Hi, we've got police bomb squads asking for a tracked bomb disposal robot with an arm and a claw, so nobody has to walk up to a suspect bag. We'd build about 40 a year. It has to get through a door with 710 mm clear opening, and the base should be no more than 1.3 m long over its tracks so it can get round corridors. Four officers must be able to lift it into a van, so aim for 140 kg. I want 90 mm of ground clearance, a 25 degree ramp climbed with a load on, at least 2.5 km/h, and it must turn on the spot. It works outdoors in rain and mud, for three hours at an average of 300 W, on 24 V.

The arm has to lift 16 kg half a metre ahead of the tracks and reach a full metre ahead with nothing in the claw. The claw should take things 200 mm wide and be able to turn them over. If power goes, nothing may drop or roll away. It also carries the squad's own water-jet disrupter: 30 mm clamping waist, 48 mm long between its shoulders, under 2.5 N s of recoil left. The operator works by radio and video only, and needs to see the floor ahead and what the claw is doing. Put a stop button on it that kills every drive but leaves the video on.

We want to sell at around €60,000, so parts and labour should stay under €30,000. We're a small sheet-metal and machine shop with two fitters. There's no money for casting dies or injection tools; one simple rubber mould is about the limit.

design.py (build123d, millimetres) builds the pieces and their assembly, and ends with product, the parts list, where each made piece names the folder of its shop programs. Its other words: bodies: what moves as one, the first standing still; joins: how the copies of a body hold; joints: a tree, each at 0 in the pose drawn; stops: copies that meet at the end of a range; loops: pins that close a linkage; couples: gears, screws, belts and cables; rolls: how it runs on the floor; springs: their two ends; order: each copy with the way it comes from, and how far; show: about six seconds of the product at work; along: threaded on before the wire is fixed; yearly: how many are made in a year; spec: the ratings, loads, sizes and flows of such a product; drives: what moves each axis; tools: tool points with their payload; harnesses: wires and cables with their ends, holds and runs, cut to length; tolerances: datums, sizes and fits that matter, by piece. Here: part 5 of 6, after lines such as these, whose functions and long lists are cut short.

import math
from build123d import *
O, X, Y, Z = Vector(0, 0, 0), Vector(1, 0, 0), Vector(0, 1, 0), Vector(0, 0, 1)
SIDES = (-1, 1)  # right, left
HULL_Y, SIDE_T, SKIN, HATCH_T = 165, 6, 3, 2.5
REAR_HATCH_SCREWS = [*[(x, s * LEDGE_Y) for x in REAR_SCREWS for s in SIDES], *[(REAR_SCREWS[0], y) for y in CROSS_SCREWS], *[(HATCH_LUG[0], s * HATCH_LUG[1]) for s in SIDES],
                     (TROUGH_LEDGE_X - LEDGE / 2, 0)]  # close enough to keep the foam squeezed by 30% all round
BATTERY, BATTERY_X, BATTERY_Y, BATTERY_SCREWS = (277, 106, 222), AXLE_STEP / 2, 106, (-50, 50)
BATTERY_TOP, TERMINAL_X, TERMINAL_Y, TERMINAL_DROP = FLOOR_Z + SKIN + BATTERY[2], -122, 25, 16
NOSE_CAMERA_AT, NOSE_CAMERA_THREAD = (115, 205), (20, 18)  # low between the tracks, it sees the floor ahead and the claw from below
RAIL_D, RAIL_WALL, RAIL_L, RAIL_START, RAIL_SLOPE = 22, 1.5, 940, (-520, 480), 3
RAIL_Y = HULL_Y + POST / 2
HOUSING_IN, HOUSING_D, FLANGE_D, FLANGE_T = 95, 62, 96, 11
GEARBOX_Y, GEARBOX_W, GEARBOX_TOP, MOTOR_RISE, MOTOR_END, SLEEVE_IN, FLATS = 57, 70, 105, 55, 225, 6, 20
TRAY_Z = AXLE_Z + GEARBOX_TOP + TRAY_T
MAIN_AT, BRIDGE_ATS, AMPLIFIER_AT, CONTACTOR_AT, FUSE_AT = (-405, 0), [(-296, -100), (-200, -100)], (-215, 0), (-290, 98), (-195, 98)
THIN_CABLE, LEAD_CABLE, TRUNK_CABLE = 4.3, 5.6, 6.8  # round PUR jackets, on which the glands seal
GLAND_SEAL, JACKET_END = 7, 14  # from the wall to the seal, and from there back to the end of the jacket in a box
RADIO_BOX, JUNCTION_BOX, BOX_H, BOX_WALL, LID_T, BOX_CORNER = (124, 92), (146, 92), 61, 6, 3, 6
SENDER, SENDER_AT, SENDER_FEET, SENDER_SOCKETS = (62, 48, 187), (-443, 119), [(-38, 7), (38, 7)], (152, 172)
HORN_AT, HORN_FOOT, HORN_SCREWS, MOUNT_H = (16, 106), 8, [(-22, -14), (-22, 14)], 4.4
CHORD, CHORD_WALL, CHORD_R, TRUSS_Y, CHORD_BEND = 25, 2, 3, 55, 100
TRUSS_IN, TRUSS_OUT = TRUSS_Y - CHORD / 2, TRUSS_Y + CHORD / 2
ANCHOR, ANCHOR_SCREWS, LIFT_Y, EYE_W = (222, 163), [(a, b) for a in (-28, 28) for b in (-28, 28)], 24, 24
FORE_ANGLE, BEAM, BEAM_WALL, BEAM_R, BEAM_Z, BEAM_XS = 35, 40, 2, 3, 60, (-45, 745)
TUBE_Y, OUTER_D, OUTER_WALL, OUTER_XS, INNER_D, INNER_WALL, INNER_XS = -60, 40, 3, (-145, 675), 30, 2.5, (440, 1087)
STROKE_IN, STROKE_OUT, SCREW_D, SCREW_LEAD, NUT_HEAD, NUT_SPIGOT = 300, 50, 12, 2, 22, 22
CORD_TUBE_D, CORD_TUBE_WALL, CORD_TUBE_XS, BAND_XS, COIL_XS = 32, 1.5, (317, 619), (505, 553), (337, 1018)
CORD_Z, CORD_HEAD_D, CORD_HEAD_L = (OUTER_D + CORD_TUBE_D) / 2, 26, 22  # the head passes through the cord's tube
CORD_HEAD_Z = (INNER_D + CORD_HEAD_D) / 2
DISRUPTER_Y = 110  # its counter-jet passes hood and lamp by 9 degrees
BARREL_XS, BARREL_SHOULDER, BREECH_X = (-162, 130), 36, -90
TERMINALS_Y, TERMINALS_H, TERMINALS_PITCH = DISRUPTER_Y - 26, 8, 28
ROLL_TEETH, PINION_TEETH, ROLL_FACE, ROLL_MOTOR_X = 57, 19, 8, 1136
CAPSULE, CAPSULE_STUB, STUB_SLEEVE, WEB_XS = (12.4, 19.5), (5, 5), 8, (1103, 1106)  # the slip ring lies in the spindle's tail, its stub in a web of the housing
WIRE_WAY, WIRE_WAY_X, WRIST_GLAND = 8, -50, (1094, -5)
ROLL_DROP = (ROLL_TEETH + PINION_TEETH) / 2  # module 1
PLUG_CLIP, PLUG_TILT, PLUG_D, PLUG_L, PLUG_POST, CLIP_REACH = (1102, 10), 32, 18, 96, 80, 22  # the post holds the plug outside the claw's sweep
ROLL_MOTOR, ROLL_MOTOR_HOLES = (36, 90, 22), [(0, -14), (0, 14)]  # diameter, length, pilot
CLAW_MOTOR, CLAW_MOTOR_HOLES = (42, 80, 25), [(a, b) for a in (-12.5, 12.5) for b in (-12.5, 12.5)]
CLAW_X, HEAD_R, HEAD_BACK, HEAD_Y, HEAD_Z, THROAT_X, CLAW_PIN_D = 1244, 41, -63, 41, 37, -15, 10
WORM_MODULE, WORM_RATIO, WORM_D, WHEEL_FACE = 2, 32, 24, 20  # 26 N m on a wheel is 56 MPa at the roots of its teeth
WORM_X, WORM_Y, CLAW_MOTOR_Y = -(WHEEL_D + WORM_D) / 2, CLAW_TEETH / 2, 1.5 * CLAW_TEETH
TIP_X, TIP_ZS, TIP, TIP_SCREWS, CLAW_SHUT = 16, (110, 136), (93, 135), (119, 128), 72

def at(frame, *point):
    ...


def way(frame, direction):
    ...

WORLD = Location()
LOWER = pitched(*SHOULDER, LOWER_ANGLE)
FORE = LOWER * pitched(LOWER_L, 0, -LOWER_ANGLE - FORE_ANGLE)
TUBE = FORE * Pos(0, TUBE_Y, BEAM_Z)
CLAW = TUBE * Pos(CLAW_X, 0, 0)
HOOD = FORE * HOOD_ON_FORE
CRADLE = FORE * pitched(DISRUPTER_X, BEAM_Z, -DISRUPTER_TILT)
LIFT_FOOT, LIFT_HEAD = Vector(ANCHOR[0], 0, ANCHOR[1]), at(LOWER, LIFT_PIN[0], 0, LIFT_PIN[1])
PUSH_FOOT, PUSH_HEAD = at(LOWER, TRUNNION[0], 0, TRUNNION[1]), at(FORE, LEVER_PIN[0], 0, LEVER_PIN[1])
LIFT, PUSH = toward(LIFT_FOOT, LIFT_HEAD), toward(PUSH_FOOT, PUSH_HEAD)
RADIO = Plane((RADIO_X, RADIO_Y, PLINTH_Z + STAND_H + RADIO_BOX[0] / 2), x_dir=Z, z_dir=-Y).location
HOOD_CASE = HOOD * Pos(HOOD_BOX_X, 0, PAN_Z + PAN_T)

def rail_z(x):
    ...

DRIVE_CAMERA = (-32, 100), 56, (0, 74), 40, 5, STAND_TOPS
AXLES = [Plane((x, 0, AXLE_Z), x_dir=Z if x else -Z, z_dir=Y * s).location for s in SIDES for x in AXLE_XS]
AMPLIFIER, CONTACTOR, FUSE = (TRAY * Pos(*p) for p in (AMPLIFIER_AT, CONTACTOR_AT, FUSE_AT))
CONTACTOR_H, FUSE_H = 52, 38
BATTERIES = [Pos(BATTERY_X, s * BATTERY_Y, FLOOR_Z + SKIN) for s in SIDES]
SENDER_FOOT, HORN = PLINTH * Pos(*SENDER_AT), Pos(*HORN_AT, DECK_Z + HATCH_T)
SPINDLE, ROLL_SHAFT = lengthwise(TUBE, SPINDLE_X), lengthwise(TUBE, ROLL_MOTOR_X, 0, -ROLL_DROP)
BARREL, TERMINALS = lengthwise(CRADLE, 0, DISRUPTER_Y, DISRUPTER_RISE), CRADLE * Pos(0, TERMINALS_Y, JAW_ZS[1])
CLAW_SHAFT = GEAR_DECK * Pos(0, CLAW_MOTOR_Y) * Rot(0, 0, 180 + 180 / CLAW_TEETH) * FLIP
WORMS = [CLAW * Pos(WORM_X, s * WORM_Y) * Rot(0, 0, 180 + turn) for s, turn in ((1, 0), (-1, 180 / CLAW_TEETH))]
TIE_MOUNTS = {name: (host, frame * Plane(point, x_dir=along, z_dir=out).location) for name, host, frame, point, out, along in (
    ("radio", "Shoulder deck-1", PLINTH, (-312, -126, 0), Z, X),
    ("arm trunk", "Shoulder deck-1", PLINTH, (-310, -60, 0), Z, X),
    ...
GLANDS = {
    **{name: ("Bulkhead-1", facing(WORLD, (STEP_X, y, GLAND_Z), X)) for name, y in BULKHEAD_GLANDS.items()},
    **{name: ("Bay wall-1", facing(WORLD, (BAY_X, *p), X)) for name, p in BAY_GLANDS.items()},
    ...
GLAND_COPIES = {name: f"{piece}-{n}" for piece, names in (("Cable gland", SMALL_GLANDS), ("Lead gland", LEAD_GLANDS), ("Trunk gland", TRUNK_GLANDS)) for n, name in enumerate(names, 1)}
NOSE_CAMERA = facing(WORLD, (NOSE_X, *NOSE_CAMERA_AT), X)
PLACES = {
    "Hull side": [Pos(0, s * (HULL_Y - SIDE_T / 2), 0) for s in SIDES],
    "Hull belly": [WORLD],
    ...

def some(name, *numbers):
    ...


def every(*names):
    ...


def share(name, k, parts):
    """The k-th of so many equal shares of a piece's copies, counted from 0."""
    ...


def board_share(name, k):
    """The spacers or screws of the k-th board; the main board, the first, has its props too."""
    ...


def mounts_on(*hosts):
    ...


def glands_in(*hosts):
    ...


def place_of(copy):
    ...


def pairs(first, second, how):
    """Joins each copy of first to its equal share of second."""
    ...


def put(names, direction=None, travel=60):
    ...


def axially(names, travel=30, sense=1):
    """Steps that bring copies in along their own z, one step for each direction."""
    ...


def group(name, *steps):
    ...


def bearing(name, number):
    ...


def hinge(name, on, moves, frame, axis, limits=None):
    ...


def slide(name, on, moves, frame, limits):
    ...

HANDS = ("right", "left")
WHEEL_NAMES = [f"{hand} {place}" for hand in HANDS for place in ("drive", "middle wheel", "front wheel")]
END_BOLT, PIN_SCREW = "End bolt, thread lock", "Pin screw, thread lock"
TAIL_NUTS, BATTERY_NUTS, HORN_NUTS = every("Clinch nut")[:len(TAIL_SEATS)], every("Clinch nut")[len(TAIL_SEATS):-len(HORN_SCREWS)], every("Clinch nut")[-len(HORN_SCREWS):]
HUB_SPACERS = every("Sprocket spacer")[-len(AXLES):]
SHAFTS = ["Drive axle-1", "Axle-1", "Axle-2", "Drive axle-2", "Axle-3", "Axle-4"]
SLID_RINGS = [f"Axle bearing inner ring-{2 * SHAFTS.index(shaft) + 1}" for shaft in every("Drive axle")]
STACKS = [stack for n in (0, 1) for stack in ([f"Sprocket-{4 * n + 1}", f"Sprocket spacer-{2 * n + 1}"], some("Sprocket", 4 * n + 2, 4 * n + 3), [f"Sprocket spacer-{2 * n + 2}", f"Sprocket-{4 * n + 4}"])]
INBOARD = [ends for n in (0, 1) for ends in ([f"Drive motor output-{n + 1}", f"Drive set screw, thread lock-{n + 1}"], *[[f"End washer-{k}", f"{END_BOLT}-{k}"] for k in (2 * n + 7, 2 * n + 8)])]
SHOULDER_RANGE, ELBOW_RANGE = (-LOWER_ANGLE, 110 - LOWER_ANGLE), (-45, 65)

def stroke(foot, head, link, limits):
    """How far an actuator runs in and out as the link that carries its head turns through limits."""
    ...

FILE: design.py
JOINTS = [
    *[hinge(name, "hull", name, frame * Pos(0, 0, (HOUSING_IN + HULL_Y) / 2), Z * (1 if k > 2 else -1)) for k, (name, frame) in enumerate(zip(WHEEL_NAMES, AXLES))],
    hinge("shoulder", "hull", "lower arm", LOWER, -Y, SHOULDER_RANGE) | {"after": {"elbow": ELBOW_RANGE[1]}},
    hinge("elbow", "lower arm", "forearm", FORE, -Y, ELBOW_RANGE) | {"after": {"shoulder": 50}},
    slide("extension", "forearm", "extender", TUBE * Pos(OUTER_XS[1], 0), (-STROKE_IN, STROKE_OUT)),
    hinge("claw roll", "extender", "claw", TUBE * Pos(ROLL_MOTOR_X, 0), X),
    hinge("grip", "claw", "upper finger", CLAW, Y, (0, CLAW_SHUT)),
    hinge("lower finger", "claw", "lower finger", CLAW, -Y, (0, CLAW_SHUT)),
    *[hinge(f"{hand} lift swing", "hull", f"{hand} lift actuator", LIFT * Pos(0, s * LIFT_Y), -Y) for hand, s in zip(HANDS, SIDES)],
    *[slide(f"{hand} lift stroke", f"{hand} lift actuator", f"{hand} lift rod", LIFT * Pos(400, s * LIFT_Y), stroke(LIFT_FOOT, LIFT_HEAD, LOWER, SHOULDER_RANGE)) for hand, s in zip(HANDS, SIDES)],
    hinge("elbow swing", "lower arm", "elbow actuator", PUSH, -Y),
    slide("elbow stroke", "elbow actuator", "elbow rod", PUSH * Pos(180, 0), stroke(PUSH_FOOT, PUSH_HEAD, FORE, ELBOW_RANGE)),
    hinge("lead screw", "forearm", "lead screw", TUBE * Pos(OUTER_XS[0], 0), X),
    hinge("roll pinion", "extender", "roll pinion", ROLL_SHAFT, Z),
    hinge("claw pinion", "claw", "claw pinion", CLAW_SHAFT, -Z),
    *[hinge(f"{level} worm", "claw", f"{level} worm", frame, Z) for level, frame in zip(("upper", "lower"), WORMS)],
]

COUPLES = [
    *[{"follows": WHEEL_NAMES[3 * n + k + 1], "drive": WHEEL_NAMES[3 * n + k], "between": some("Sprocket", 4 * n + 2 * k + 2, 4 * n + 2 * k + 1), "belt": f"Chain-{2 * n + k + 1}"} for n in (0, 1) for k in (0, 1)],
    *[{"follows": WHEEL_NAMES[3 * n + 2], "drive": WHEEL_NAMES[3 * n], "between": some("Tyre", 3 * n + 3, 3 * n + 1), "belt": f"Track belt-{n + 1}"} for n in (0, 1)],  # all three tyres drive the track by friction
    {"follows": "lead screw", "drive": "extension", "ratio": -360 / SCREW_LEAD, "between": ["Lead screw-1", "Extender nut-1"]},
    {"follows": "roll pinion", "drive": "claw roll", "ratio": -ROLL_TEETH / PINION_TEETH, "between": ["Roll pinion-1", "Roll spindle-1"]},
    {"follows": "upper worm", "drive": "grip", "ratio": -WORM_RATIO, "between": ["Upper worm-1", "Upper worm wheel-1"], "unit": True},
    {"follows": "claw pinion", "drive": "upper worm", "ratio": -1, "between": ["Claw gear-1", "Claw gear-2"]},
    {"follows": "lower worm", "drive": "upper worm", "ratio": -1, "between": ["Claw gear-3", "Claw gear-2"]},
    {"follows": "lower finger", "drive": "lower worm", "ratio": 1 / WORM_RATIO, "between": ["Lower worm wheel-1", "Lower worm-1"], "unit": True},
]

JOINS = [
    # TIG fillet welds; those of the crush sleeves are dressed flush
    *[[side, piece, "weld"] for side in every("Hull side") for piece in ("Hull belly-1", "Keel-1", "Bulkhead-1", "Bay wall-1")], *pairs(["Bay wall-1"], ["Hull belly-1", "Bulkhead-1"], "weld"),
    *[join for name in ("Rear ledge", "Middle ledge", "Front ledge", "Jack lug") for join in pairs(every("Hull side"), every(name), "weld")],
    *pairs(["Trough-1"], ["Bulkhead-1", "Trough ledge-1"], "weld"), *pairs(["Cross ledge-1"], every("Rear ledge"), "weld"), *pairs(["Bulkhead-1"], every("Hatch lug"), "weld"),
    *pairs(every("Rail"), every("Right rail post", "Left rail post"), "weld"), *pairs(every("Rail"), every("Rail lug"), "weld"),
    *pairs(every("Wheel hub"), every("Outer rim"), "weld"), *pairs(every("Wheel hub"), every("Hub flange"), "weld"), *pairs(every("Hub flange"), every("Inner rim"), "weld"),
    *pairs(every("Inner rim"), every("Outer rim"), "weld"),  # airtight, all round the well
    *[join for name in ("Top chord", "Gusset", "Elbow boss", "Chord sleeve") for join in pairs(every("Lower chord"), every(name), "weld")],
    *pairs(every("Top chord"), every("Gusset"), "weld"), *pairs(every("Top chord"), every("Chord insert"), "weld"),
    *pairs(["Shoulder boss-1"], every("Lower chord"), "weld"), *pairs(["Cross tie-1"], every("Lower chord"), "weld"),
    *pairs(["Forearm beam-1"], every("Cradle sleeve", "Large sleeve", "Small sleeve", "Lever plate", "Hood lug"), "weld"), *pairs(["Elbow hub-1"], every("Lever plate"), "weld"), *pairs(["Outer tube-1"], every("Saddle"), "weld"),
    # Bearings, bushes, seals, plugs and spring pins; the pins are drawn at their fitted size and without their slit
    *pairs(every("Axle housing"), every("Axle bearing outer ring")[1::2], "press"), *pairs(every("Axle housing"), every("Axle seal"), "press"), *[join for join in pairs(SHAFTS, every("Axle bearing inner ring"), "press") if join[1] not in SLID_RINGS],
    *pairs(["Shoulder boss-1", "Elbow hub-1"], every("Pivot bush"), "press"), *pairs(every("Gusset"), every("Trunnion bush"), "press"),
    *pairs(["Hull belly-1"], TAIL_NUTS, "press"), *pairs(every("Hull side"), BATTERY_NUTS, "press"), *pairs(["Middle deck-1"], HORN_NUTS, "press"),
    *pairs(["Elbow actuator-1"], every("Trunnion keeper"), "press"), *pairs(every("Trunnion pin"), every("Trunnion keeper"), "press"),
    *pairs(["Inner tube-1"], every("Nut pin"), "press"), *pairs(["Extender nut-1"], every("Nut pin"), "press"),
    *pairs(every("Wrist cover", "Wrist housing", "Roll spindle"), every("Roll bearing outer ring", "Tail bearing outer ring", "Roll bearing inner ring"), "press"), *pairs(["Slip ring sleeve-1"], ["Wrist housing-1", "Slip ring stator-1"], "press"),
    *pairs(["Roll spindle-1", *every("Drive axle")], ["Slip ring rotor-1", *SLID_RINGS], "glue"),  # retaining compound
    *[join for name in ("Thrust", "Nose") for join in pairs(every("Upper worm", "Lower worm"), every(f"{name} bearing inner ring"), "press")],  # their outer rings slide into the head, and the motor plate shuts them in
    *pairs(["Wrist housing-1"], every("Cover dowel"), "press"), *pairs(every("Finger"), every("Finger dowel"), "press"), *pairs(every("Upper worm wheel", "Lower worm wheel"), every("Finger dowel"), "press"),
    *pairs(every("Rail"), every("Rail plug"), "press"), *pairs(["Forearm beam-1"], every("Beam plug"), "press"), ["Cord tube-1", "Cord socket-1", "press"],
    # Air presses the tyres' beads onto their seats, and the cleats are cold-vulcanised to the belts
    *pairs(every("Outer rim"), every("Tyre"), "press"), *pairs(every("Inner rim"), every("Tyre"), "press"), *pairs(every("Outer rim"), every("Valve"), "snap"),
    *pairs(every("Track belt"), every("Cleat"), "glue"), *pairs(every("Finger"), every("Finger pad"), "glue"), *pairs(every("Finger tip"), every("Tip pad"), "glue"),
    # The track's solid rivets are upset over the guides and their straps
    *pairs(every("Track rivet"), [copy for copy in every("Track guide") for _ in SIDES], "stake"), *pairs(every("Track rivet"), [copy for copy in every("Rivet strap") for _ in SIDES], "stake"),
    # Gaskets, clips and tie mounts
    *pairs(["Hull belly-1", "Cross ledge-1", "Radio box-1", "Junction box-1", "Hood box-1"], every("Tail gasket", "Rear gasket", "Radio gasket", "Junction gasket", "Hood box gasket"), "glue"), *pairs(["Rear gasket-1"], every("Rear ledge"), "glue"),
    *pairs(["Keel-1"], every("Battery pad"), "glue"), ["Hull belly-1", "Drain valve-1", "snap"],
    *pairs([host for host, _ in TIE_MOUNTS.values()], every("Tie mount"), "glue"),
    *[[clip, tube, "clamp"] for clip in every("Hose clip") for tube in ("Outer tube-1", "Cord tube-1")],
    ["Cord clip-1", "Inner tube-1", "clamp"], ["Cord clip-1", "Cord head-1", "clamp"], ["Plug clip-1", "Wrist connector-1", "clamp"],
    *pairs(["Disrupter-1"], every("Disrupter cradle", "Disrupter cap"), "clamp"),
]


def shaft_group(k):
    """On the bench the outboard bearing is pressed up to the axle's collar; the spacer rides into the housing on the axle."""
    out = way(AXLES[k], Z)
    return group(f"shaft {k + 1}", put(SHAFTS[k]), put(bearing("Axle", 2 * k + 2), -out, 170), put(f"Bearing spacer-{k + 1}", -out, 170))


def idle_axle_steps(k):
    """The whole unit is closed on the bench, its inboard bearing last, and goes through the hull's side from within."""
    out, n, (washer, bolt) = way(AXLES[k], Z), k + 1, INBOARD[k]
    return [shaft_group(k), group(f"housing {n}", put(f"Axle housing-{n}"), put(f"@shaft {n}", out, 90), put(bearing("Axle", 2 * k + 1), -out), put(washer, -out), put(bolt, -out), put(f"Axle seal-{n}", out, 160)),
            {"put": [f"@housing {n}"], "path": [-out * HULL_Y, Z * 330]}]


def drive_housing_steps(k):
    out, n = way(AXLES[k], Z), k + 1
    return [group(f"housing {n}", put(f"Axle housing-{n}"), put(bearing("Axle", 2 * k + 1), -out)), {"put": [f"@housing {n}"], "path": [-out * 40, Z * 330]}]


def drive_axle_steps(k):
    """The gear motor backs the inboard bearing; a tube drives the outboard one home by its outer ring."""
    out = way(AXLES[k], Z)
    return [shaft_group(k), put(f"@shaft {k + 1}", out, 180), put(f"Axle seal-{k + 1}", out, 160)]


def wheel_steps(k):
    out, n = way(AXLES[k], Z), k + 1
    return [group(f"wheel {n}", put(f"Wheel hub-{n}"), put(f"Hub flange-{n}", out), put(f"Inner rim-{n}", out, 90), put(f"Outer rim-{n}", out), *axially([f"Valve-{n}"])), put(f"@wheel {n}", out, 100)]


def board_steps(board_copy, k):
    return [*axially(board_share("Board spacer", k), 70), *axially([board_copy], 70), *axially(board_share("Board screw, thread lock", k), 70)]


def pin_steps(pin, washer, screw, travel):
    return [put(pin, -Y, travel), put(washer, Y, 20), put(screw, Y, 25)]


AHEAD, ABOVE, ARM_UP, HOOD_UP = way(FORE, X), way(FORE, Z), way(LOWER, Z), way(HOOD, Z)

# Each weldment is reamed, tapped and coated as a whole before its bushes, plugs and screws go in.
ORDER = [
    # Hull
    put("Hull belly-1"), *axially(TAIL_NUTS), put("Hull side-1", -Y), put("Hull side-2", Y), *axially(BATTERY_NUTS), put("Keel-1", Z, 300), put("Bay wall-1", Z, 350), put(every("Jack lug"), Z),
    group("bulkhead", put("Bulkhead-1"), put("Trough-1", -X), put("Trough ledge-1", -X), put(every("Hatch lug"), Z)), put("@bulkhead", Z, 100), put(every("Rear ledge", "Middle ledge", "Front ledge"), Z), put("Cross ledge-1", Z),
    *axially(mounts_on("Keel", "Hull side"), 260),
    {"put": glands_in("Bay wall") + every("Battery gland") + ["Breather-2"], "path": [X * 20, Z * 300]}, {"put": every("Gland nut", "Battery gland nut") + ["Breather nut-2"], "path": [-X * 20, Z * 10, -X * 450]},
    *[step for k in range(6) for step in (idle_axle_steps if k % 3 else drive_housing_steps)(k)], *axially(every("Housing screw, thread lock")),
    *[{"put": [f"Drive motor-{k + 1}", f"Drive motor output-{k + 1}"], "path": [Z * 55, -X * 350]} for k in (0, 1)],
    *[{"put": share("Torque pillar", k, 2), "path": [Z * 60, Y * -s * 30, Z * 150]} for k, s in enumerate(SIDES)], *axially(every("Pillar screw"), 100),
    *drive_axle_steps(0), *drive_axle_steps(3), *axially(every("Drive set screw, thread lock"), 260),
    *[put(f"Axle key-{k + 1}", way(frame, X), 20) for k, frame in enumerate(AXLES)],
    *axially([stack[0] for stack in STACKS], 140), *axially([stack[1] for stack in STACKS], 140), *axially(HUB_SPACERS, 100),
    *[step for k in range(4) for step in (
        group(f"shoe {k + 1}", put(f"Chain shoe-{k + 1}"), *axially(share("Jack stud", k, 4)), put(share("Jack nut", k, 8), Z, 70)), put(f"@shoe {k + 1}", -Z, 70))],
    *axially(share("Jack nut", 1, 2), 50), *[{"put": [chain], "in_place": "wound"} for chain in every("Chain")], *axially(every("Guard spacer")),
    put("Chain guard-1", -Y, 150), put("Chain guard-2", Y, 150), *axially(every("Guard screw, thread lock"), 70),
    group("tray", put("Electronics tray-1"), put(["Drive amplifier-1", "Contactor-1", "Main fuse-1"], Z), *axially(every("Unit screw, thread lock")[:8]), *board_steps("Bridge board-1", 1), *board_steps("Bridge board-2", 2)),
    {"put": ["@tray"], "path": [Z * 6, -X * 360]}, *axially(every("Tray screw, thread lock"), 160),
    group("lift", put("Anchor block-1"), *[put([f"Lift actuator-{n}", f"Lift rod-{n}"], way(LIFT, X)) for n in (1, 2)], *pin_steps("Lift pin-1", "Pin washer-1", f"{PIN_SCREW}-1", 100)),
    put("@lift", Z, 350), *axially(every("Anchor screw, thread lock")),
    *axially(["Drain valve-1", "Nose camera-1"], 40), *axially(["Nose camera nut-1"]),
    *axially(every("Battery pad")), put(every("Battery"), Z, 300), put(every("Battery clamp"), Z), *axially(every("Battery washer")), *axially(every("Battery screw, nylon patch")),
    *board_steps("Main board-1", 0), *axially(glands_in("Bulkhead")),
    # Decks
    group("middle deck", put("Middle deck-1"), *axially(HORN_NUTS)), {"put": ["@middle deck"], "path": [X * 24, Z * 70, way(LIFT, X) * 450]},
    group("shoulder deck", put("Shoulder deck-1"), *axially(mounts_on("Shoulder deck")), put(every("Shoulder cheek"), Z), *axially(every("Cheek screw, thread lock")), put(["Emergency stop button-1", "Key switch-1", "Arming switch-1", "Charge socket-1"], Z),
          put(["Stop contacts-1", "Key contacts-1", "Arming contacts-1"], -Z)),
    put("@shoulder deck", Z, 80), *axially(every("Deck screw, thread lock")),  # bedded on sealant, which isn't drawn
    put("Rear gasket-1", Z), *axially(every("Gap ring")[:len(REAR_HATCH_SCREWS)]), put("Rear hatch-1", Z), *axially(every("Hatch screw, thread lock")[:len(REAR_HATCH_SCREWS)], 120),  # later cables are drawn in through the tail
    *axially(mounts_on("Rear hatch")), put("Horn-1", Z), *axially(every("Horn screw, nylon patch")),
    *[step for k, s in enumerate(SIDES) for step in (group(f"rail {k + 1}", put(f"Rail-{k + 1}"), put(f"{HANDS[k].title()} rail post-1", -Z), put(f"Rail lug-{k + 1}", Y * -s), *axially(share("Rail plug", k, 2))), put(f"@rail {k + 1}", Z))],
    *axially(every("Post screw", "Lug screw"), 50),
    # Lower arm
    group("lower arm", put("Cross tie-1"), put("Lower chord-1", -Y), put("Lower chord-2", Y), put("Shoulder boss-1", -way(LOWER, X)), put(every("Elbow boss"), way(LOWER, X)),
          put(every("Chord sleeve"), ARM_UP), put(every("Top chord"), ARM_UP), put(every("Chord insert"), ARM_UP), put(every("Gusset"), ARM_UP, 100),
          *axially(some("Pivot bush", 1, 2) + every("Trunnion bush")), *axially(mounts_on("Cross tie", "Top chord", "Lower chord")),
          put("Elbow camera-1", -ARM_UP), *axially(every("Elbow camera screw"), 50),
          put(["Elbow actuator-1", "Elbow motor-1", "Elbow rod-1"], -ARM_UP, 220), *axially(every("Trunnion pin"), 60), *axially(every("Trunnion keeper"), 45),
          put("Junction box-1", ARM_UP), *axially(every("Junction screw, thread lock"), 70), *axially(glands_in("Junction box"), 15), *board_steps("Bridge board-3", 3)),
    put("@lower arm", ARM_UP, 150), *pin_steps("Shoulder pin-1", "End washer-11", f"{END_BOLT}-11", 180),
    put("Eye spacer-1", -way(LOWER, X)), *pin_steps("Lift pin-2", "Pin washer-2", f"{PIN_SCREW}-2", 120),
    group("radio", put("Radio box-1"), put("Radio stand-1", -Z), *axially(some("Stand screw, thread lock", 5, 6)), put("Radio modem-1", -Y, 70), *axially(some("Unit screw, thread lock", 9, 10), 70), put("Stub aerial-1", Z, 20), *axially(glands_in("Radio box"))),
    {"put": ["@radio"], "path": [Z * 35, -Y * 200]}, put("Sender seal-1", Z), put("Video sender-1", Z), *axially(every("Sender screw, thread lock"), 200), put(["Mast aerial-1", "Whip aerial-1"], Z),
    group("drive camera", put("Drive camera-1"), put("Camera stand-1", -Z), *axially(some("Stand screw, thread lock", 7, 8))), {"put": ["@drive camera"], "path": [Z * 35, X * 30, Y * 200]}, *axially(some("Stand screw, thread lock", 1, 2, 3, 4), 15),
    # Claw, wrist, extender and forearm
    *[step for k, level in enumerate(("Upper", "Lower")) for step in (
        group(f"worm {k + 1}", put(f"{level} worm-1"), put(bearing("Thrust", k + 1), -ABOVE), put(bearing("Nose", k + 1), ABOVE)),
        group(f"finger {k + 1}", put(f"Finger-{k + 1}"), put(f"Finger pad-{k + 1}", AHEAD), put(share("Finger tip", k, 2), AHEAD), *axially(share("Tip screw, thread lock", k, 2)), put(share("Tip pad", k, 2), AHEAD)))],
    group("claw motor", put("Claw motor plate-1"), put(["Claw motor-1", "Claw motor shaft-1"], ABOVE), *axially(every("Plate screw, thread lock")[:4])),
    group("claw", put("Claw head-1"), put("@finger 1", AHEAD, 90), put("@finger 2", AHEAD, 90), *axially(every("Upper worm wheel", "Lower worm wheel"), 40), *axially(every("Finger dowel"), 45),
          *axially(every("Claw cover")), *pin_steps("Claw pin-1", "Pin washer-4", f"{PIN_SCREW}-4", 90), put("@worm 1", -ABOVE, 80), put("@worm 2", -ABOVE, 80),
          put(every("Worm shim"), -ABOVE), put("@claw motor", -ABOVE, 100), *axially(every("Plate screw, thread lock")[4:]), *[put(gear, -ABOVE, 30) for gear in every("Claw gear")], *axially(every("Gear set screw, thread lock")[1:]),
          put("Claw gear case-1", -ABOVE, 30), *axially(every("Case screw"))),
    group("wrist cover", put("Wrist cover-1"), put(bearing("Roll", 1), -AHEAD)),
    group("spindle", put("Roll spindle-1"), put("Spindle shim-1", -AHEAD), put("@wrist cover", AHEAD), put(["Slip ring stator-1", "Slip ring rotor-1"], -AHEAD)),
    group("wrist", put("Wrist housing-1"), put("Slip ring sleeve-1", AHEAD), put(bearing("Tail", 1), AHEAD), put(every("Cover dowel"), AHEAD), put(["Roll motor-1", "Roll motor shaft-1"], -AHEAD, 110), *axially(every("Motor screw, thread lock")),
          put("Roll pinion-1", AHEAD), *axially(["Gear set screw, thread lock-1"]), put("@spindle", AHEAD), *axially(every("Cover screw, thread lock")), *axially(glands_in("Wrist housing")),
          put("@claw", AHEAD), *axially(every("Neck set screw, thread lock"), 15)),
    group("slide", put("Inner tube-1"), put("Extender nut-1", -AHEAD), *axially(every("Nut pin"), 30, -1)),
    group("extender", put("Outer tube-1"), put(every("Saddle"), Y), put("@slide", AHEAD, 280), *axially(["Key screw, thread lock-1"]), put("Guide cap-1", AHEAD, 450), *axially(every("Guide cap screw, thread lock")),
          put(["Extender gearbox-1", "Extender motor-1", "Lead screw-1"], -AHEAD, 660), *axially(every("Tail screw, thread lock")),
          put("Cord tube-1", ABOVE), *[{"put": [clip], "in_place": "opened"} for clip in every("Hose clip")],
          put("Cord socket-1", -AHEAD), {"put": ["Coiled cord-1"], "in_place": "threaded"}, put("Cord head-1", ABOVE),  # one moulded cord, drawn through its tube head first
          {"put": ["Cord clip-1"], "in_place": "opened"}, put("@wrist", AHEAD), *axially(["Cross bolt, thread lock-1"], 60),
          put("Plug post-1", -Y), put("Plug clip-1", -Y), *axially(["Wrist connector-1"]), *axially(["Plug screw, thread lock-1"], 50)),
    group("hood box", put("Hood box-1"), *axially(glands_in("Hood box"), 15), *board_steps("Bridge board-4", 4)),
    group("camera", put("Camera pan-1"), *axially(mounts_on("Camera pan")), put("Main camera-1", HOOD_UP), put("Hood bracket-1", -HOOD_UP), *axially(every("Camera screw, thread lock")),
          put("@hood box", HOOD_UP), *axially(every("Hood box screw, thread lock"))),
    group("forearm", put("Forearm beam-1"), *axially(every("Cradle sleeve", "Large sleeve", "Small sleeve"), 50), put(every("Lever plate"), -ABOVE), put("Elbow hub-1", Y, 80), put("Hood lug-1", ABOVE), *axially(every("Beam plug")), *axially(some("Pivot bush", 3, 4)), *axially(mounts_on("Forearm beam")),
          put(["Video switch-1", "Aiming camera-1"], -ABOVE), *axially(every("Beam screw"), 60), put("Disrupter cradle-1", Y), *axially(every("Cradle screw"), 70),
          put("Disrupter-1", Y), put("Disrupter cap-1", Y), *axially(every("Disrupter screw, nylon patch"), 45),
          *axially(["Firing terminals-1"]), *axially(["Terminal screw, nylon patch-1"]), put("@camera", HOOD_UP), *axially(every("Bracket screw")), *axially(every("Bracket nut")),
          put("@extender", -Y, 120), *axially(every("Saddle screw"), 60)),
    put("@forearm", way(LOWER, X), 100), *pin_steps("Elbow pin-1", "End washer-12", f"{END_BOLT}-12", 150), *pin_steps("Lever pin-1", "Pin washer-3", f"{PIN_SCREW}-3", 50),
    # Covers, once the cables are laid
    {"put": ["Battery hatch-1"], "path": [X * 120, Z * 90, -Y * 400]}, *axially(every("Hatch screw, thread lock")[len(REAR_HATCH_SCREWS):], 45),
    put("Corner cover-1", -Y), put("Corner cover-2", Y), *axially(every("Corner screw, thread lock")),
    put("Tail gasket-1", -X), *axially(every("Gap ring")[len(REAR_HATCH_SCREWS):]), put("Tail hatch-1", -X), *axially(every("Tail hatch screw, thread lock")),
    put("Radio gasket-1", -Y), group("radio lid", put("Radio lid-1"), put("Breather-1", -Y), put("Breather nut-1", Y)), put("@radio lid", -Y),
    *axially(every("Ledge screw, thread lock", "Blanking screw, thread lock")),  # the ledge screws first hold the ledges for welding, and go back in after coating
    put("Junction gasket-1", ARM_UP), put("Junction lid-1", ARM_UP), put("Hood box gasket-1", HOOD_UP), put("Hood box lid-1", HOOD_UP), *axially(every("Lid screw, thread lock")),
    group("hood", put("Camera hood-1"), put("Lamp-1", HOOD_UP), *axially(every("Lamp screw, thread lock"))), put("@hood", HOOD_UP, 100), *axially(every("Hood screw, thread lock")),
    # Wheels and tracks
    *[step for k in range(6) for step in wheel_steps(k)], *axially(every("End washer")[:6]), *axially(every(END_BOLT)[:6]),
    *[step for k in (0, 1) for step in (
        group(f"track {k + 1}", put(f"Track belt-{k + 1}"), *axially(share("Cleat", k, 2)), *axially(share("Track guide", k, 2), 10, -1), *axially(share("Rivet strap", k, 2)), *axially(share("Track rivet", k, 2))),
        put(f"@track {k + 1}", Y * SIDES[k], 150))],
    *[{"put": [tyre], "in_place": "opened"} for tyre in every("Tyre")],
]

# Wiring
# Rails: two batteries in series give 25.6 V, 50 Ah; the rails they feed are called 24 V.
#   DRIVE  24 V, fuse 60 A, contactor pole 1: amplifier, and from it both drive motors (26 A each at full load)
#   ARM    24 V, fuse 30 A, contactor pole 2: main board, 25 A with every axis at its rating: each lift bridge 6 A (fuse 7.5 A); arm trunk 12.75 A (15 A) for the
#          elbow's 6 A, and onward (8 A) for the extender's 3.75 A and the 3 A of roll and claw
#   KEY    24 V, its own link of 10 A, fuse 5 A, key switch: 12 V 3 A for radio, horn, video sender, cameras and lamp; 5 V for logic and encoders
#   RUN    KEY through the stop button: contactor coil and both brakes, so the button cuts every drive and the video stays on
#   FIRE   RUN, fuse 3 A, arming key, arming relay and firing switch: 2 A to the disrupter's terminals; at rest the relay isolates and shorts their pair.
#          A second controller, fed by the arming key, waits two minutes and alone pulls the relay; the switch closes for 0.1 s, and only if both controllers agree
#   CHARGE 24 V, fuse 10 A: the socket on the shoulder deck, for an outside lithium charger of 29.2 V, 8 A
# Bridge boards 1 and 2 run the lift actuators, 3 the elbow and 4 the extender, each with its feedback in the motor's lead.
# By the feedback of all four the main board sets the current limits of elbow and lift actuators, for 700 N at the claw.
# The roll and claw motors have their own drives, on the bus that runs on through the coiled cord and the slip ring.
# Along the arm the bus is a screened twisted pair, its screen on GND at the feeding end; the main board biases and terminates it.
# A second RS-485 pair runs with the video to the main camera, for zoom, focus and lamp; the drive camera's sound goes back by the video sender.
# Where the leads of two units meet, they are spliced under their cover

FREE_LENGTHS = {  # from hold to hold
    "Battery link": [285], "Battery plus": [140, 115], "Battery minus": [140, 170], "Fuse link": [46], "Amplifier feed": [285], "Arm link": [125], "Standing feed": [195], "Arming key": [165], "Amplifier signal": [125],
    "Right motor": [145], "Right brake": [170, 225], "Right lift bus": [95], "Right lift": [425, 255], "Left motor": [145], "Left brake": [170, 225],
    "Left lift bus": [185], "Left lift": [310, 255], "Video supply": [150], "Radio": [350, 365, 140, 300, 66], "Horn": [315, 200], "Drive camera": [320, 430], "Nose camera": [190, 345, 132, 121, 131, 215],
    "Arm trunk": [270, 315, 136, 215, 170, 76], "Elbow": [66, 165], "Forearm trunk": [91, 510, 315, 115, 46], "Extender": [101, 190], "Cord feed": [71, 115, 115, 255, 76], "Roll": [130],
    "Wrist": [175], "Wrist loop": [275, 22], "Claw": [105, 55], "Firing pair": [320, 310, 190, 120, 260, 150, 230, 260, 152, 152, 170], "Breech lead": [175],
    "Video trunk": [375, 110, 615, 215], "Elbow camera": [340, 150, 100, 190], "Aiming camera": [420], "Main camera": [190, 125], "Lamp": [125],
}
MM2 = {"AWG26": 0.14, "AWG24": 0.25, "AWG22": 0.34, "AWG18": 0.85}


def end(copy, by, frame, point, out, **words):
    return {"on": copy, "by": by, "at": at(frame, *point), "out": way(frame, out)} | words


def socket(copy, ref, **words):
    return {"board": copy, "ref": ref, "keyed": "labelled, and by the length of its lead"} | words


def tie(copy, frame, point, along=X):
    return {"tie": copy, "at": at(frame, *point), "along": way(frame, along)}


def stuck(copy, point, along=X):
    return {"by": "tape", "on": copy, "at": Vector(point), "along": along}


def mount(name, d=5.2):
    """A tie through one of the tie mounts."""
    return tie(f"Tie mount-{list(TIE_MOUNTS).index(name) + 1}", TIE_MOUNTS[name][1], (0, 0, MOUNT_H + d / 2))


def rail_tie(x):
    """A tie that keeps a lead on the outside of the right rail, clear of the track."""
    return tie("Rail-1", WORLD, (x, -RAIL_Y - (RAIL_D + LEAD_CABLE) / 2, rail_z(x)))


def sealed(copy):
    return {"by": copy, "at": at(place_of(copy), 0, 0, GLAND_SEAL), "along": way(place_of(copy), Z)}


def gland(name):
    return sealed(GLAND_COPIES[name])


def harness(name, after, start, via, finish, cover=None, **contents):
    """One run from start to finish; via lists its holds and the points along which it is led."""
    lengths = iter(FREE_LENGTHS.get(name, ()))
    run, holds = ["a", next(lengths, 0)], {}
    for item in via:
        if isinstance(item, dict):
            holds[f"h{len(holds) + 1}"] = item
            run += [f"h{len(holds)}", next(lengths, 0)]
        else:
            run.append(Vector(item))
    return {"name": name, "after": after, "ends": {"a": start, "b": finish}, "holds": holds, "runs": [{"via": run + ["b"]} | ({"cover": cover} if cover else {})]} | contents


def jacketed(name, after, start, via, finish, kind, d, cores, boxes=(None, None)):
    """A round cable. boxes names the glands of the boxes at its start and its finish: just behind these its jacket ends, and the cores go on to the plug."""
    laid = harness(name, after, start, via, finish, wires=[])
    route, jacket = laid["runs"][0]["via"], ["a", "b"]
    for k, box in enumerate(boxes):
        if box:
            jacket[k], frame = f"s{k + 1}", GLANDS[box][1]
            laid["ends"][jacket[k]] = {"by": "strip", "on": GLAND_COPIES[box], "at": at(frame, 0, 0, GLAND_SEAL - JACKET_END), "along": way(frame, Z)}
            place = route.index(f"h{len(laid['holds'])}") + 1 if k else route.index("h1")
            route[place:place] = [JACKET_END, jacket[k]] if k else [jacket[k], JACKET_END]
    inside = []
    for net, first, last, wire, amps in cores:
        pin, onward, (size, *_, colour) = first.partition(".")[2], net.split(">")[-1], wire.split()
        laid["wires"] += [[net, first, f"s1.{pin}", wire, amps]] * bool(boxes[0]) + [[onward, f"s2.{pin}", last, wire, amps]] * bool(boxes[1])
        inside.append([onward if boxes[0] else net, pin, pin, f"{colour} {MM2[size]} mm2", amps])
    return laid | {"cables": [{"kind": kind, "d": d, "from": jacket[0], "to": jacket[1], "cores": inside}]}


def wires(*cores):
    """Each core is (net, size and colour, amps), pin to like pin; None leaves a pin free."""
    return [[core[0], f"a.{pin}", f"b.{pin}", *core[1:]] for pin, core in enumerate(cores, 1) if core]


def bus(plus="+24V", size="AWG18", amps=3, doubled=False):
    """A doubled bus shares its current between two pairs of pins."""
    power = [(net, f"{size} PTFE flex {colour}", amps / (1 + doubled)) for net, colour in ((plus, "red"), ("GND", "black"))]
    return wires(*power, ("RS485_A", "AWG26 flex white", 0.05), ("RS485_B", "AWG26 flex blue", 0.05), *power * doubled)


def signals(*nets, amps=0.4, size="AWG24"):
    return wires(*[(net, f"{size} flex {colour}", amps) for net, colour in zip(nets, ("red", "black", "white", "blue", "yellow", "green", "brown", "violet", "grey", "orange"))])


def motor_lead(amps=6):
    """The potentiometer's three wires and the motor's two."""
    return wires(("+5V", "AWG26 flex orange", 0.02), ("FEED_A", "AWG26 flex white", 0.01), None, ("GND", "AWG26 flex black", 0.02),
                 ("MOTOR_A", "AWG18 PTFE flex red", amps), None, None, ("MOTOR_B", "AWG18 PTFE flex blue", amps))


def camera_cable(colour="black"):
    return [{"kind": f"{colour} robot cable for cameras, video and 12 V", "d": 3.6, "from": "a", "to": "b", "amps": 1}]


def zoom_cable(d, *more):
    """Supply, video and the twisted pair that commands the main camera."""
    cores = [("+12V", "red", 1.2), ("GND", "black", 1.2), ("VIDEO", "yellow", 0.02), ("CAM_A", "white", 0.05), ("CAM_B", "blue", 0.05), *more]
    return [{"kind": f"{len(cores)}x0.14 screened robot cable", "d": d, "from": "a", "to": "b", "cores": [[net, str(pin), str(pin), *rest] for pin, (net, *rest) in enumerate(cores, 1)]}]


def battery_post(k, side, out):
    return end(f"Battery-{k + 1}", "ring M6", BATTERIES[k], (TERMINAL_X, side * TERMINAL_Y, BATTERY[2] - TERMINAL_DROP), out, row=Z)


def amplifier(y, out=X):
    return end("Drive amplifier-1", "ferrule", AMPLIFIER, (40 * out.X, y, 16), out)


def contacts(name, out):
    return end(f"{name} contacts-1", "ferrule", PLACES[f"{name} contacts"][0], (15 * out.X, 0, -30), out, pitch=8, row=Y)


def heavy(name, net, start, via, finish, size="10 mm2 silicone red", amps=55):
    return harness(name, IN_HULL, start, via, finish, wires=wires((net, size, amps)))


IN_HULL, ON_ARM, THREADED = "Cable gland-1", f"{PIN_SCREW}-3", {"fitted_in_place": True}
MAIN_COPY = "Main board-1"
MOTOR_CABLE = "2xAWG18 + 3xAWG26 PUR robot cable", LEAD_CABLE
BUS_CABLE, DOUBLE_BUS_CABLE = ("2xAWG18 + screened twisted pair PUR robot cable", LEAD_CABLE), ("4xAWG18 + screened twisted pair PUR robot cable", TRUNK_CABLE)

HARNESSES = [
    heavy("Battery link", "MID", battery_post(0, 1, -X), [(10, -70, 310), (-20, 0, 290), (10, 70, 310)], battery_post(1, -1, -X)),
    heavy("Battery plus", "PLUS", battery_post(1, 1, -X), [sealed("Battery gland-2")], end("Main fuse-1", "ring M6", FUSE, (16, 0, FUSE_H), X, row=Z)),
    heavy("Battery minus", "GND", battery_post(0, -1, -X), [sealed("Battery gland-1"), (-102, -80, 316), (-104, -35, 320)], amplifier(-7), "10 mm2 silicone black"),
    heavy("Fuse link", "FUSED_DRIVE", end("Main fuse-1", "ring M6", FUSE, (-16, 0, FUSE_H), -X, row=Z), [], end("Contactor-1", "ring M6", CONTACTOR, (16, 0, CONTACTOR_H), X, row=Z)),
    heavy("Amplifier feed", "DRIVE", end("Contactor-1", "ring M6", CONTACTOR, (-16, 0, CONTACTOR_H), -Y, row=Z), [(-285, 25, 362), (-180, 7, 360), (-135, 7, 340)], amplifier(7)),
    heavy("Arm link", "FUSED_ARM", end("Main fuse-1", "ferrule", FUSE, (0, 20, 26), Y), [(-242, 148, 338)], end("Contactor-1", "ferrule", CONTACTOR, (0, 20, 36), Y), "6 mm2 silicone red", 25),
    {"name": "Board feed", "after": IN_HULL,
     "ends": {"a": socket(MAIN_COPY, "J1", out=X), "ground": amplifier(45, -X), "arm": end("Contactor-1", "ferrule", CONTACTOR, (10, -20, 36), -Y)},
     "runs": [["a", 72, "ground"], ["a", 68, "arm"]],
     "wires": [["GND", "a.1", "ground.1", "6 mm2 silicone black", 28], ["ARM", "a.2", "arm.1", "6 mm2 silicone red", 25]]},
    heavy("Standing feed", "BAT", socket(MAIN_COPY, "J16"), [(-335, 122, 335), (-270, 132, 318)], end("Main fuse-1", "spade 6.3", FUSE, (-27, 10, 10), -X), "AWG16 silicone orange", 3),
    {"name": "Charge", "after": "Deck screw, thread lock-1",
     "ends": {"a": end("Charge socket-1", "lead", PLACES["Charge socket"][0], (0, 0, -10), -Z), "fuse": end("Main fuse-1", "spade 6.3", FUSE, (-27, -10, 26), -X), "ground": amplifier(28, -X)},
     "runs": [["a", 305, (-440, 50, 410), (-290, 50, 385), "fuse"], ["a", 275, (-440, 50, 405), (-320, 35, 375), "ground"]],
     "wires": [["CHARGE", "a.1", "fuse.1", "1.5 mm2 silicone red", 8], ["GND", "a.2", "ground.1", "1.5 mm2 silicone black", 8]]},
    {"name": "Stop loop", "after": IN_HULL,
     "ends": {"a": socket(MAIN_COPY, "J2"), "key": contacts("Key", -X), "stop": contacts("Stop", X), "coil": end("Contactor-1", "lead", CONTACTOR, (-27, 0, 42), -X)},
     "runs": [["a", 220, (-412, -30, 380), (-402, -92, 410), "key"], ["a", 165, (-412, -10, 405), "stop"], ["a", 145, (-385, 55, 362), "coil"]],
     "wires": [[net, f"a.{pin}", to, f"AWG20 silicone {colour}", 2] for pin, (net, to, colour) in enumerate(
         (("FUSED", "key.1", "red"), ("KEY", "key.2", "orange"), ("KEY", "stop.1", "orange"), ("RUN", "stop.2", "yellow"), ("RUN", "coil.1", "yellow"), ("COIL", "coil.2", "blue")), 1)]},
    harness("Arming key", IN_HULL, socket(MAIN_COPY, "J13"), [(-392, 14, 400)], contacts("Arming", -X), "twisted", wires=signals("FIRE", "ARMED", amps=2, size="AWG20")),

    harness("Amplifier signal", IN_HULL, socket(MAIN_COPY, "J5"), [(-330, 5, 345)], end("Drive amplifier-1", "JST XH 3", AMPLIFIER, (-40, 0, 16), -X, row=Y), "twisted", wires=signals("AMP_TX", "AMP_RX", "GND", amps=0.01)),
    *[run for k, (hand, s) in enumerate(zip(HANDS, SIDES)) for frame, letter in [(PLACES["Drive motor"][k], hand[0].upper())] for run in (
        harness(f"{hand.title()} motor", IN_HULL, amplifier(s * 40) | {"pitch": 9, "row": Y}, [(-122, s * 44, 290)], end(f"Drive motor-{k + 1}", "lead", frame, (MOTOR_END, -s * 14, 40), X),
                wires=wires((f"{letter}_A", "6 mm2 silicone red", 26), (f"{letter}_B", "6 mm2 silicone blue", 26))),
        harness(f"{hand.title()} brake", IN_HULL, socket(MAIN_COPY, f"J{k + 3}"), [(-320, s * 24, 352), stuck("Drive amplifier-1", (AMPLIFIER_AT[0], s * 48, TRAY_Z + 43)), (-130, s * 62, 335), (-120, s * 68, 280)],
                end(f"Drive motor-{k + 1}", "lead", frame, (MOTOR_END, s * 16, 40), X), "braid", wires=signals("RUN", "BRAKE", "+5V", "GND", f"ENC_{letter}A", f"ENC_{letter}B", size="AWG22 PTFE")),
        harness(f"{hand.title()} lift bus", IN_HULL, socket(MAIN_COPY, f"J{7 - k}"), [((-342, -70, 372), (-290, -55, 375))[k]], socket(f"Bridge board-{k + 1}", "J1"), "twisted", wires=bus(f"OUT{2 - k}>+24V", "AWG18", 6)),
        jacketed(f"{hand.title()} lift", IN_HULL, socket(f"Bridge board-{k + 1}", "J3", **THREADED),
                [*[[(-230, -112, 375), (-140, -122, 335), (-118, -100, 240)], [(-152, -92, 352), (-132, -90, 290), (-108, -30, 235)]][k], (-112, s * LIFT_Y - 8, 203), gland(f"{hand} lift"), (35, s * LIFT_Y, 190), (95, s * LIFT_Y, 165)],
                end(f"Lift actuator-{k + 1}", "lead", LIFT, (52, s * LIFT_Y, 23), Z), *MOTOR_CABLE, motor_lead()))],
    harness("Video supply", "Sender screw, thread lock-1", socket(MAIN_COPY, "J11"), [], end("Video sender-1", "lead", SENDER_FOOT, (0, 0, 0), -Z), "braid", wires=signals("+12V", "GND", "VIDEO", "SELECT0", "SELECT1", "AUDIO", "CAM_A", "CAM_B", "NOSE_VIDEO", "SELECT2", amps=1.5)),
    jacketed("Radio", ON_ARM, socket(MAIN_COPY, "J9", **THREADED), [(-370, -120, 385), gland("radio"), (-60, -120, 440), (-130, -120, 470), mount("radio"), (-350, -145, 485), (-365, -180, 495), rail_tie(-400), (-430, -192, 450), (-415, -192, 420), (-385, -192, 414), (-352, -192, 440), (-340, -192, 480), (-345, -160, 530), gland("radio box")],
            end("Radio modem-1", "JST XH 6", RADIO, (-5, 8, BOX_WALL + 18), -X, row=X, **THREADED), "grey 6xAWG24 PUR cable", LEAD_CABLE,
            signals("+12V", "GND", "RADIO_TX", "RADIO_RX", "HORN_A", "HORN_B", amps=1), (None, "radio box")),
    jacketed("Horn", ON_ARM, socket(MAIN_COPY, "J10", **THREADED), [(-340, 118, 400), gland("horn"), (-60, 118, 425)], end("Horn-1", "lead", HORN, (-7.9, 0, 70.3), -X), "2xAWG22 PUR cable", THIN_CABLE, signals("HORN_A", "HORN_B", amps=1, size="AWG22")),
    jacketed("Drive camera", ON_ARM, socket(MAIN_COPY, "J12", **THREADED), [(-340, 82, 405), gland("drive camera"), (-40, 80, 420), (-30, 76, 470), (-130, 100, 535)],
            end("Drive camera-1", "lead", PLACES["Drive camera"][0], (DRIVE_CAMERA[0][1], -24, 22), X), "beige 4xAWG26 screened PUR cable", THIN_CABLE, signals("+12V", "GND", "VIDEO", "AUDIO", size="AWG26")),
    jacketed("Nose camera", IN_HULL, socket(MAIN_COPY, "J15", **THREADED),
             [(-340, 125, 378), mount("nose camera in the bay"), (-135, 148, 335), (-120, 135, 250), (-125, 85, 205), gland("nose camera"), *[mount(f"keel {k}") for k in (1, 2, 3)], (385, 48, 160), (425, 85, 200)],
             end("Nose camera-1", "lead", NOSE_CAMERA, (0, 0, -NOSE_CAMERA_THREAD[1]), -Z), "3xAWG26 screened PUR cable", THIN_CABLE, signals("+12V", "GND", "NOSE_VIDEO", size="AWG26")),
    jacketed("Arm trunk", ON_ARM, socket(MAIN_COPY, "J8", **THREADED),
            [(-310, -85, 395), gland("arm trunk"), (-20, -92, 445), (-70, -92, 485), mount("arm trunk on the hatch", TRUNK_CABLE), mount("arm trunk", TRUNK_CABLE), (-380, -50, 500),
             tie("Top chord-1", LOWER, (80, 4 - TRUSS_IN, 34), X * 4 + Z), at(LOWER, 125, -42, 80), gland("junction in")], socket("Bridge board-3", "J1", **THREADED), *DOUBLE_BUS_CABLE, bus("OUT3>+24V", "AWG18", 12.75, doubled=True), (None, "junction in")),
    jacketed("Elbow", ON_ARM, socket("Bridge board-3", "J3", **THREADED), [gland("elbow"), at(LOWER, 380, -35, 98), at(LOWER, 345, 0, 95), at(LOWER, 320, 0, 88)], end("Elbow actuator-1", "lead", PUSH, (4, 0, 46), -X), *MOTOR_CABLE, motor_lead(), ("elbow", None)),
    jacketed("Forearm trunk", ON_ARM, socket("Bridge board-3", "J2", **THREADED),
            [gland("junction out"), (-185, -90, 712), (-125, -75, 705), (-5, -40, 795), mount("below the elbow"), at(FORE, -80, 0, 40), at(FORE, -70, 11, 115), mount("above the elbow"), at(HOOD, 14, 11, -4), gland("hood in")],
            socket("Bridge board-4", "J1", **THREADED), *BUS_CABLE, bus("ONWARD>+24V", "AWG18", 6.75), ("junction out", "hood in")),
    jacketed("Extender", ON_ARM, socket("Bridge board-4", "J3", **THREADED), [at(HOOD_CASE, 5, 0, 50), gland("extender"), at(HOOD, 22, 22, -6), at(FORE, -160, 45, 105)],
            end("Extender motor-1", "lead", PLACES["Extender motor"][0], (0, 0, 42), Z), *MOTOR_CABLE, motor_lead(3.75), ("extender", None)),
    jacketed("Cord feed", ON_ARM, socket("Bridge board-4", "J2", **THREADED),
            [gland("cord feed"), at(HOOD, 14, -16, -4), mount("cord feed behind"), mount("cord feed ahead"), tie("Outer tube-1", TUBE, (230, 0, OUTER_D / 2 + 3))],
            end("Cord socket-1", "lead", PLACES["Cord socket"][0], (0, 0, -14), -Z), *BUS_CABLE, bus("ONWARD>+24V", "AWG18"), ("cord feed", None)),
    jacketed("Roll", ON_ARM, end("Cord head-1", "lead", TUBE, (COIL_XS[1] + 4, -CORD_HEAD_D / 2, CORD_HEAD_Z), -Y), [at(TUBE, 1024, -38, 8), at(TUBE, 1042, -42, -24)],
            end("Roll motor-1", "lead", TUBE, (ROLL_MOTOR_X - ROLL_MOTOR[1] + 10, 1 - ROLL_MOTOR[0] / 2, -ROLL_DROP), -Y), *BUS_CABLE, bus(amps=0.8)),
    jacketed("Wrist", ON_ARM, end("Cord head-1", "lead", TUBE, (COIL_XS[1] + CORD_HEAD_L, 0, 32), X), [at(TUBE, 1066, -56, 50)], end("Wrist connector-1", "lead", PLACES["Wrist connector"][0], (0, 0, 0), -Z), *BUS_CABLE, bus(amps=2.2)),
    jacketed("Wrist loop", ON_ARM, end("Wrist connector-1", "solder", PLACES["Wrist connector"][0], (0, 0, PLUG_L), Z, pitch=1, **THREADED),
             [at(TUBE, 1205, -116, -55), at(TUBE, 1160, -108, -108), at(TUBE, 1102, -90, -65), gland("wrist")],
             end("Slip ring stator-1", "lead", SPINDLE, (0, 0, -CAPSULE_STUB[1]), -Z), *BUS_CABLE, bus(amps=2.2), (None, "wrist")),
    harness("Claw", "Neck set screw, thread lock-2", end("Slip ring rotor-1", "lead", SPINDLE, (0, 0, CAPSULE[1]), Z),
            [at(CLAW, WIRE_WAY_X - 10, 0, 0), {"by": "glue", "on": "Claw head-1", "at": at(CLAW, WIRE_WAY_X, 0, HEAD_Z - 4), "along": way(CLAW, Z)}, at(CLAW, WIRE_WAY_X + 2, 14, HEAD_Z + 10)],
            end("Claw motor-1", "solder", CLAW, (WORM_X, CLAW_MOTOR_Y + 1 - CLAW_MOTOR[0] / 2, HEAD_Z + 3), -Y, pitch=1.5, row=AHEAD, **THREADED), "twisted", wires=bus(size="AWG22", amps=2.2)),  # potted into the motor's end cap
    harness("Firing pair", ON_ARM, socket(MAIN_COPY, "J14", **THREADED),
            [(-340, 64, 400), gland("firing"), (-88, 64, 436), (-115, 64, 468), (-200, 60, 463), mount("firing on the deck"), (-385, 32, 490), tie("Lower chord-2", LOWER, (62, TRUSS_IN - 4, 4)), at(LOWER, 115, 38, 17),
             *[tie("Lower chord-2", LOWER, (x, TRUSS_Y - 5, CHORD / 2 + 3)) for x in (175, 430)], at(LOWER, 490, 37, 17), mount("firing below the elbow"), at(FORE, -45, 34, 45), mount("firing on the forearm"),
             *[tie("Forearm beam-1", FORE, (x, BEAM / 2 + 3, BEAM_Z + 12)) for x in (270, 420, 570)], at(FORE, 625, 36, 88), at(FORE, 668, 76, 116)],
            end("Firing terminals-1", "lead", TERMINALS, (-20, 0, TERMINALS_H / 2), -X),
            cables=[{"kind": "2x0.34 screened twisted robot cable", "d": 4.3, "from": "a", "to": "b", "cores": [["FIRE_A", "1", "1", "red", 2], ["FIRE_B", "2", "2", "black", 2]]}]),
    harness("Breech lead", ON_ARM, end("Firing terminals-1", "spring", TERMINALS, (0, 5.5, TERMINALS_H + 6), Y, pitch=TERMINALS_PITCH, row=way(TERMINALS, X)), [at(CRADLE, -25, DISRUPTER_Y + 22, 56), at(CRADLE, -80, DISRUPTER_Y + 42, 26)],
            end("Disrupter-1", "lead", BARREL, (0, 19, BREECH_X - 10), Y), "twisted", wires=signals("FIRE_A", "FIRE_B", amps=2, size="AWG22")),
    harness("Video trunk", ON_ARM, end("Video sender-1", "M8 6", SENDER_FOOT, (SENDER[0] / 2 + 5, -10, SENDER_SOCKETS[0]), X),
            [(-320, 100, 612), (-315, 80, 680), mount("video from the deck"), mount("video to the forearm"), (-108, 65, 645), (30, 55, 700), (105, 45, 810), mount("video on the forearm"), at(FORE, 190, 105, 50)],
            end("Video switch-1", "M8 6", PLACES["Video switch"][0], (-9, 33, -18), Y), cables=zoom_cable(4.8, ("SELECT0", "green", 0.01))),
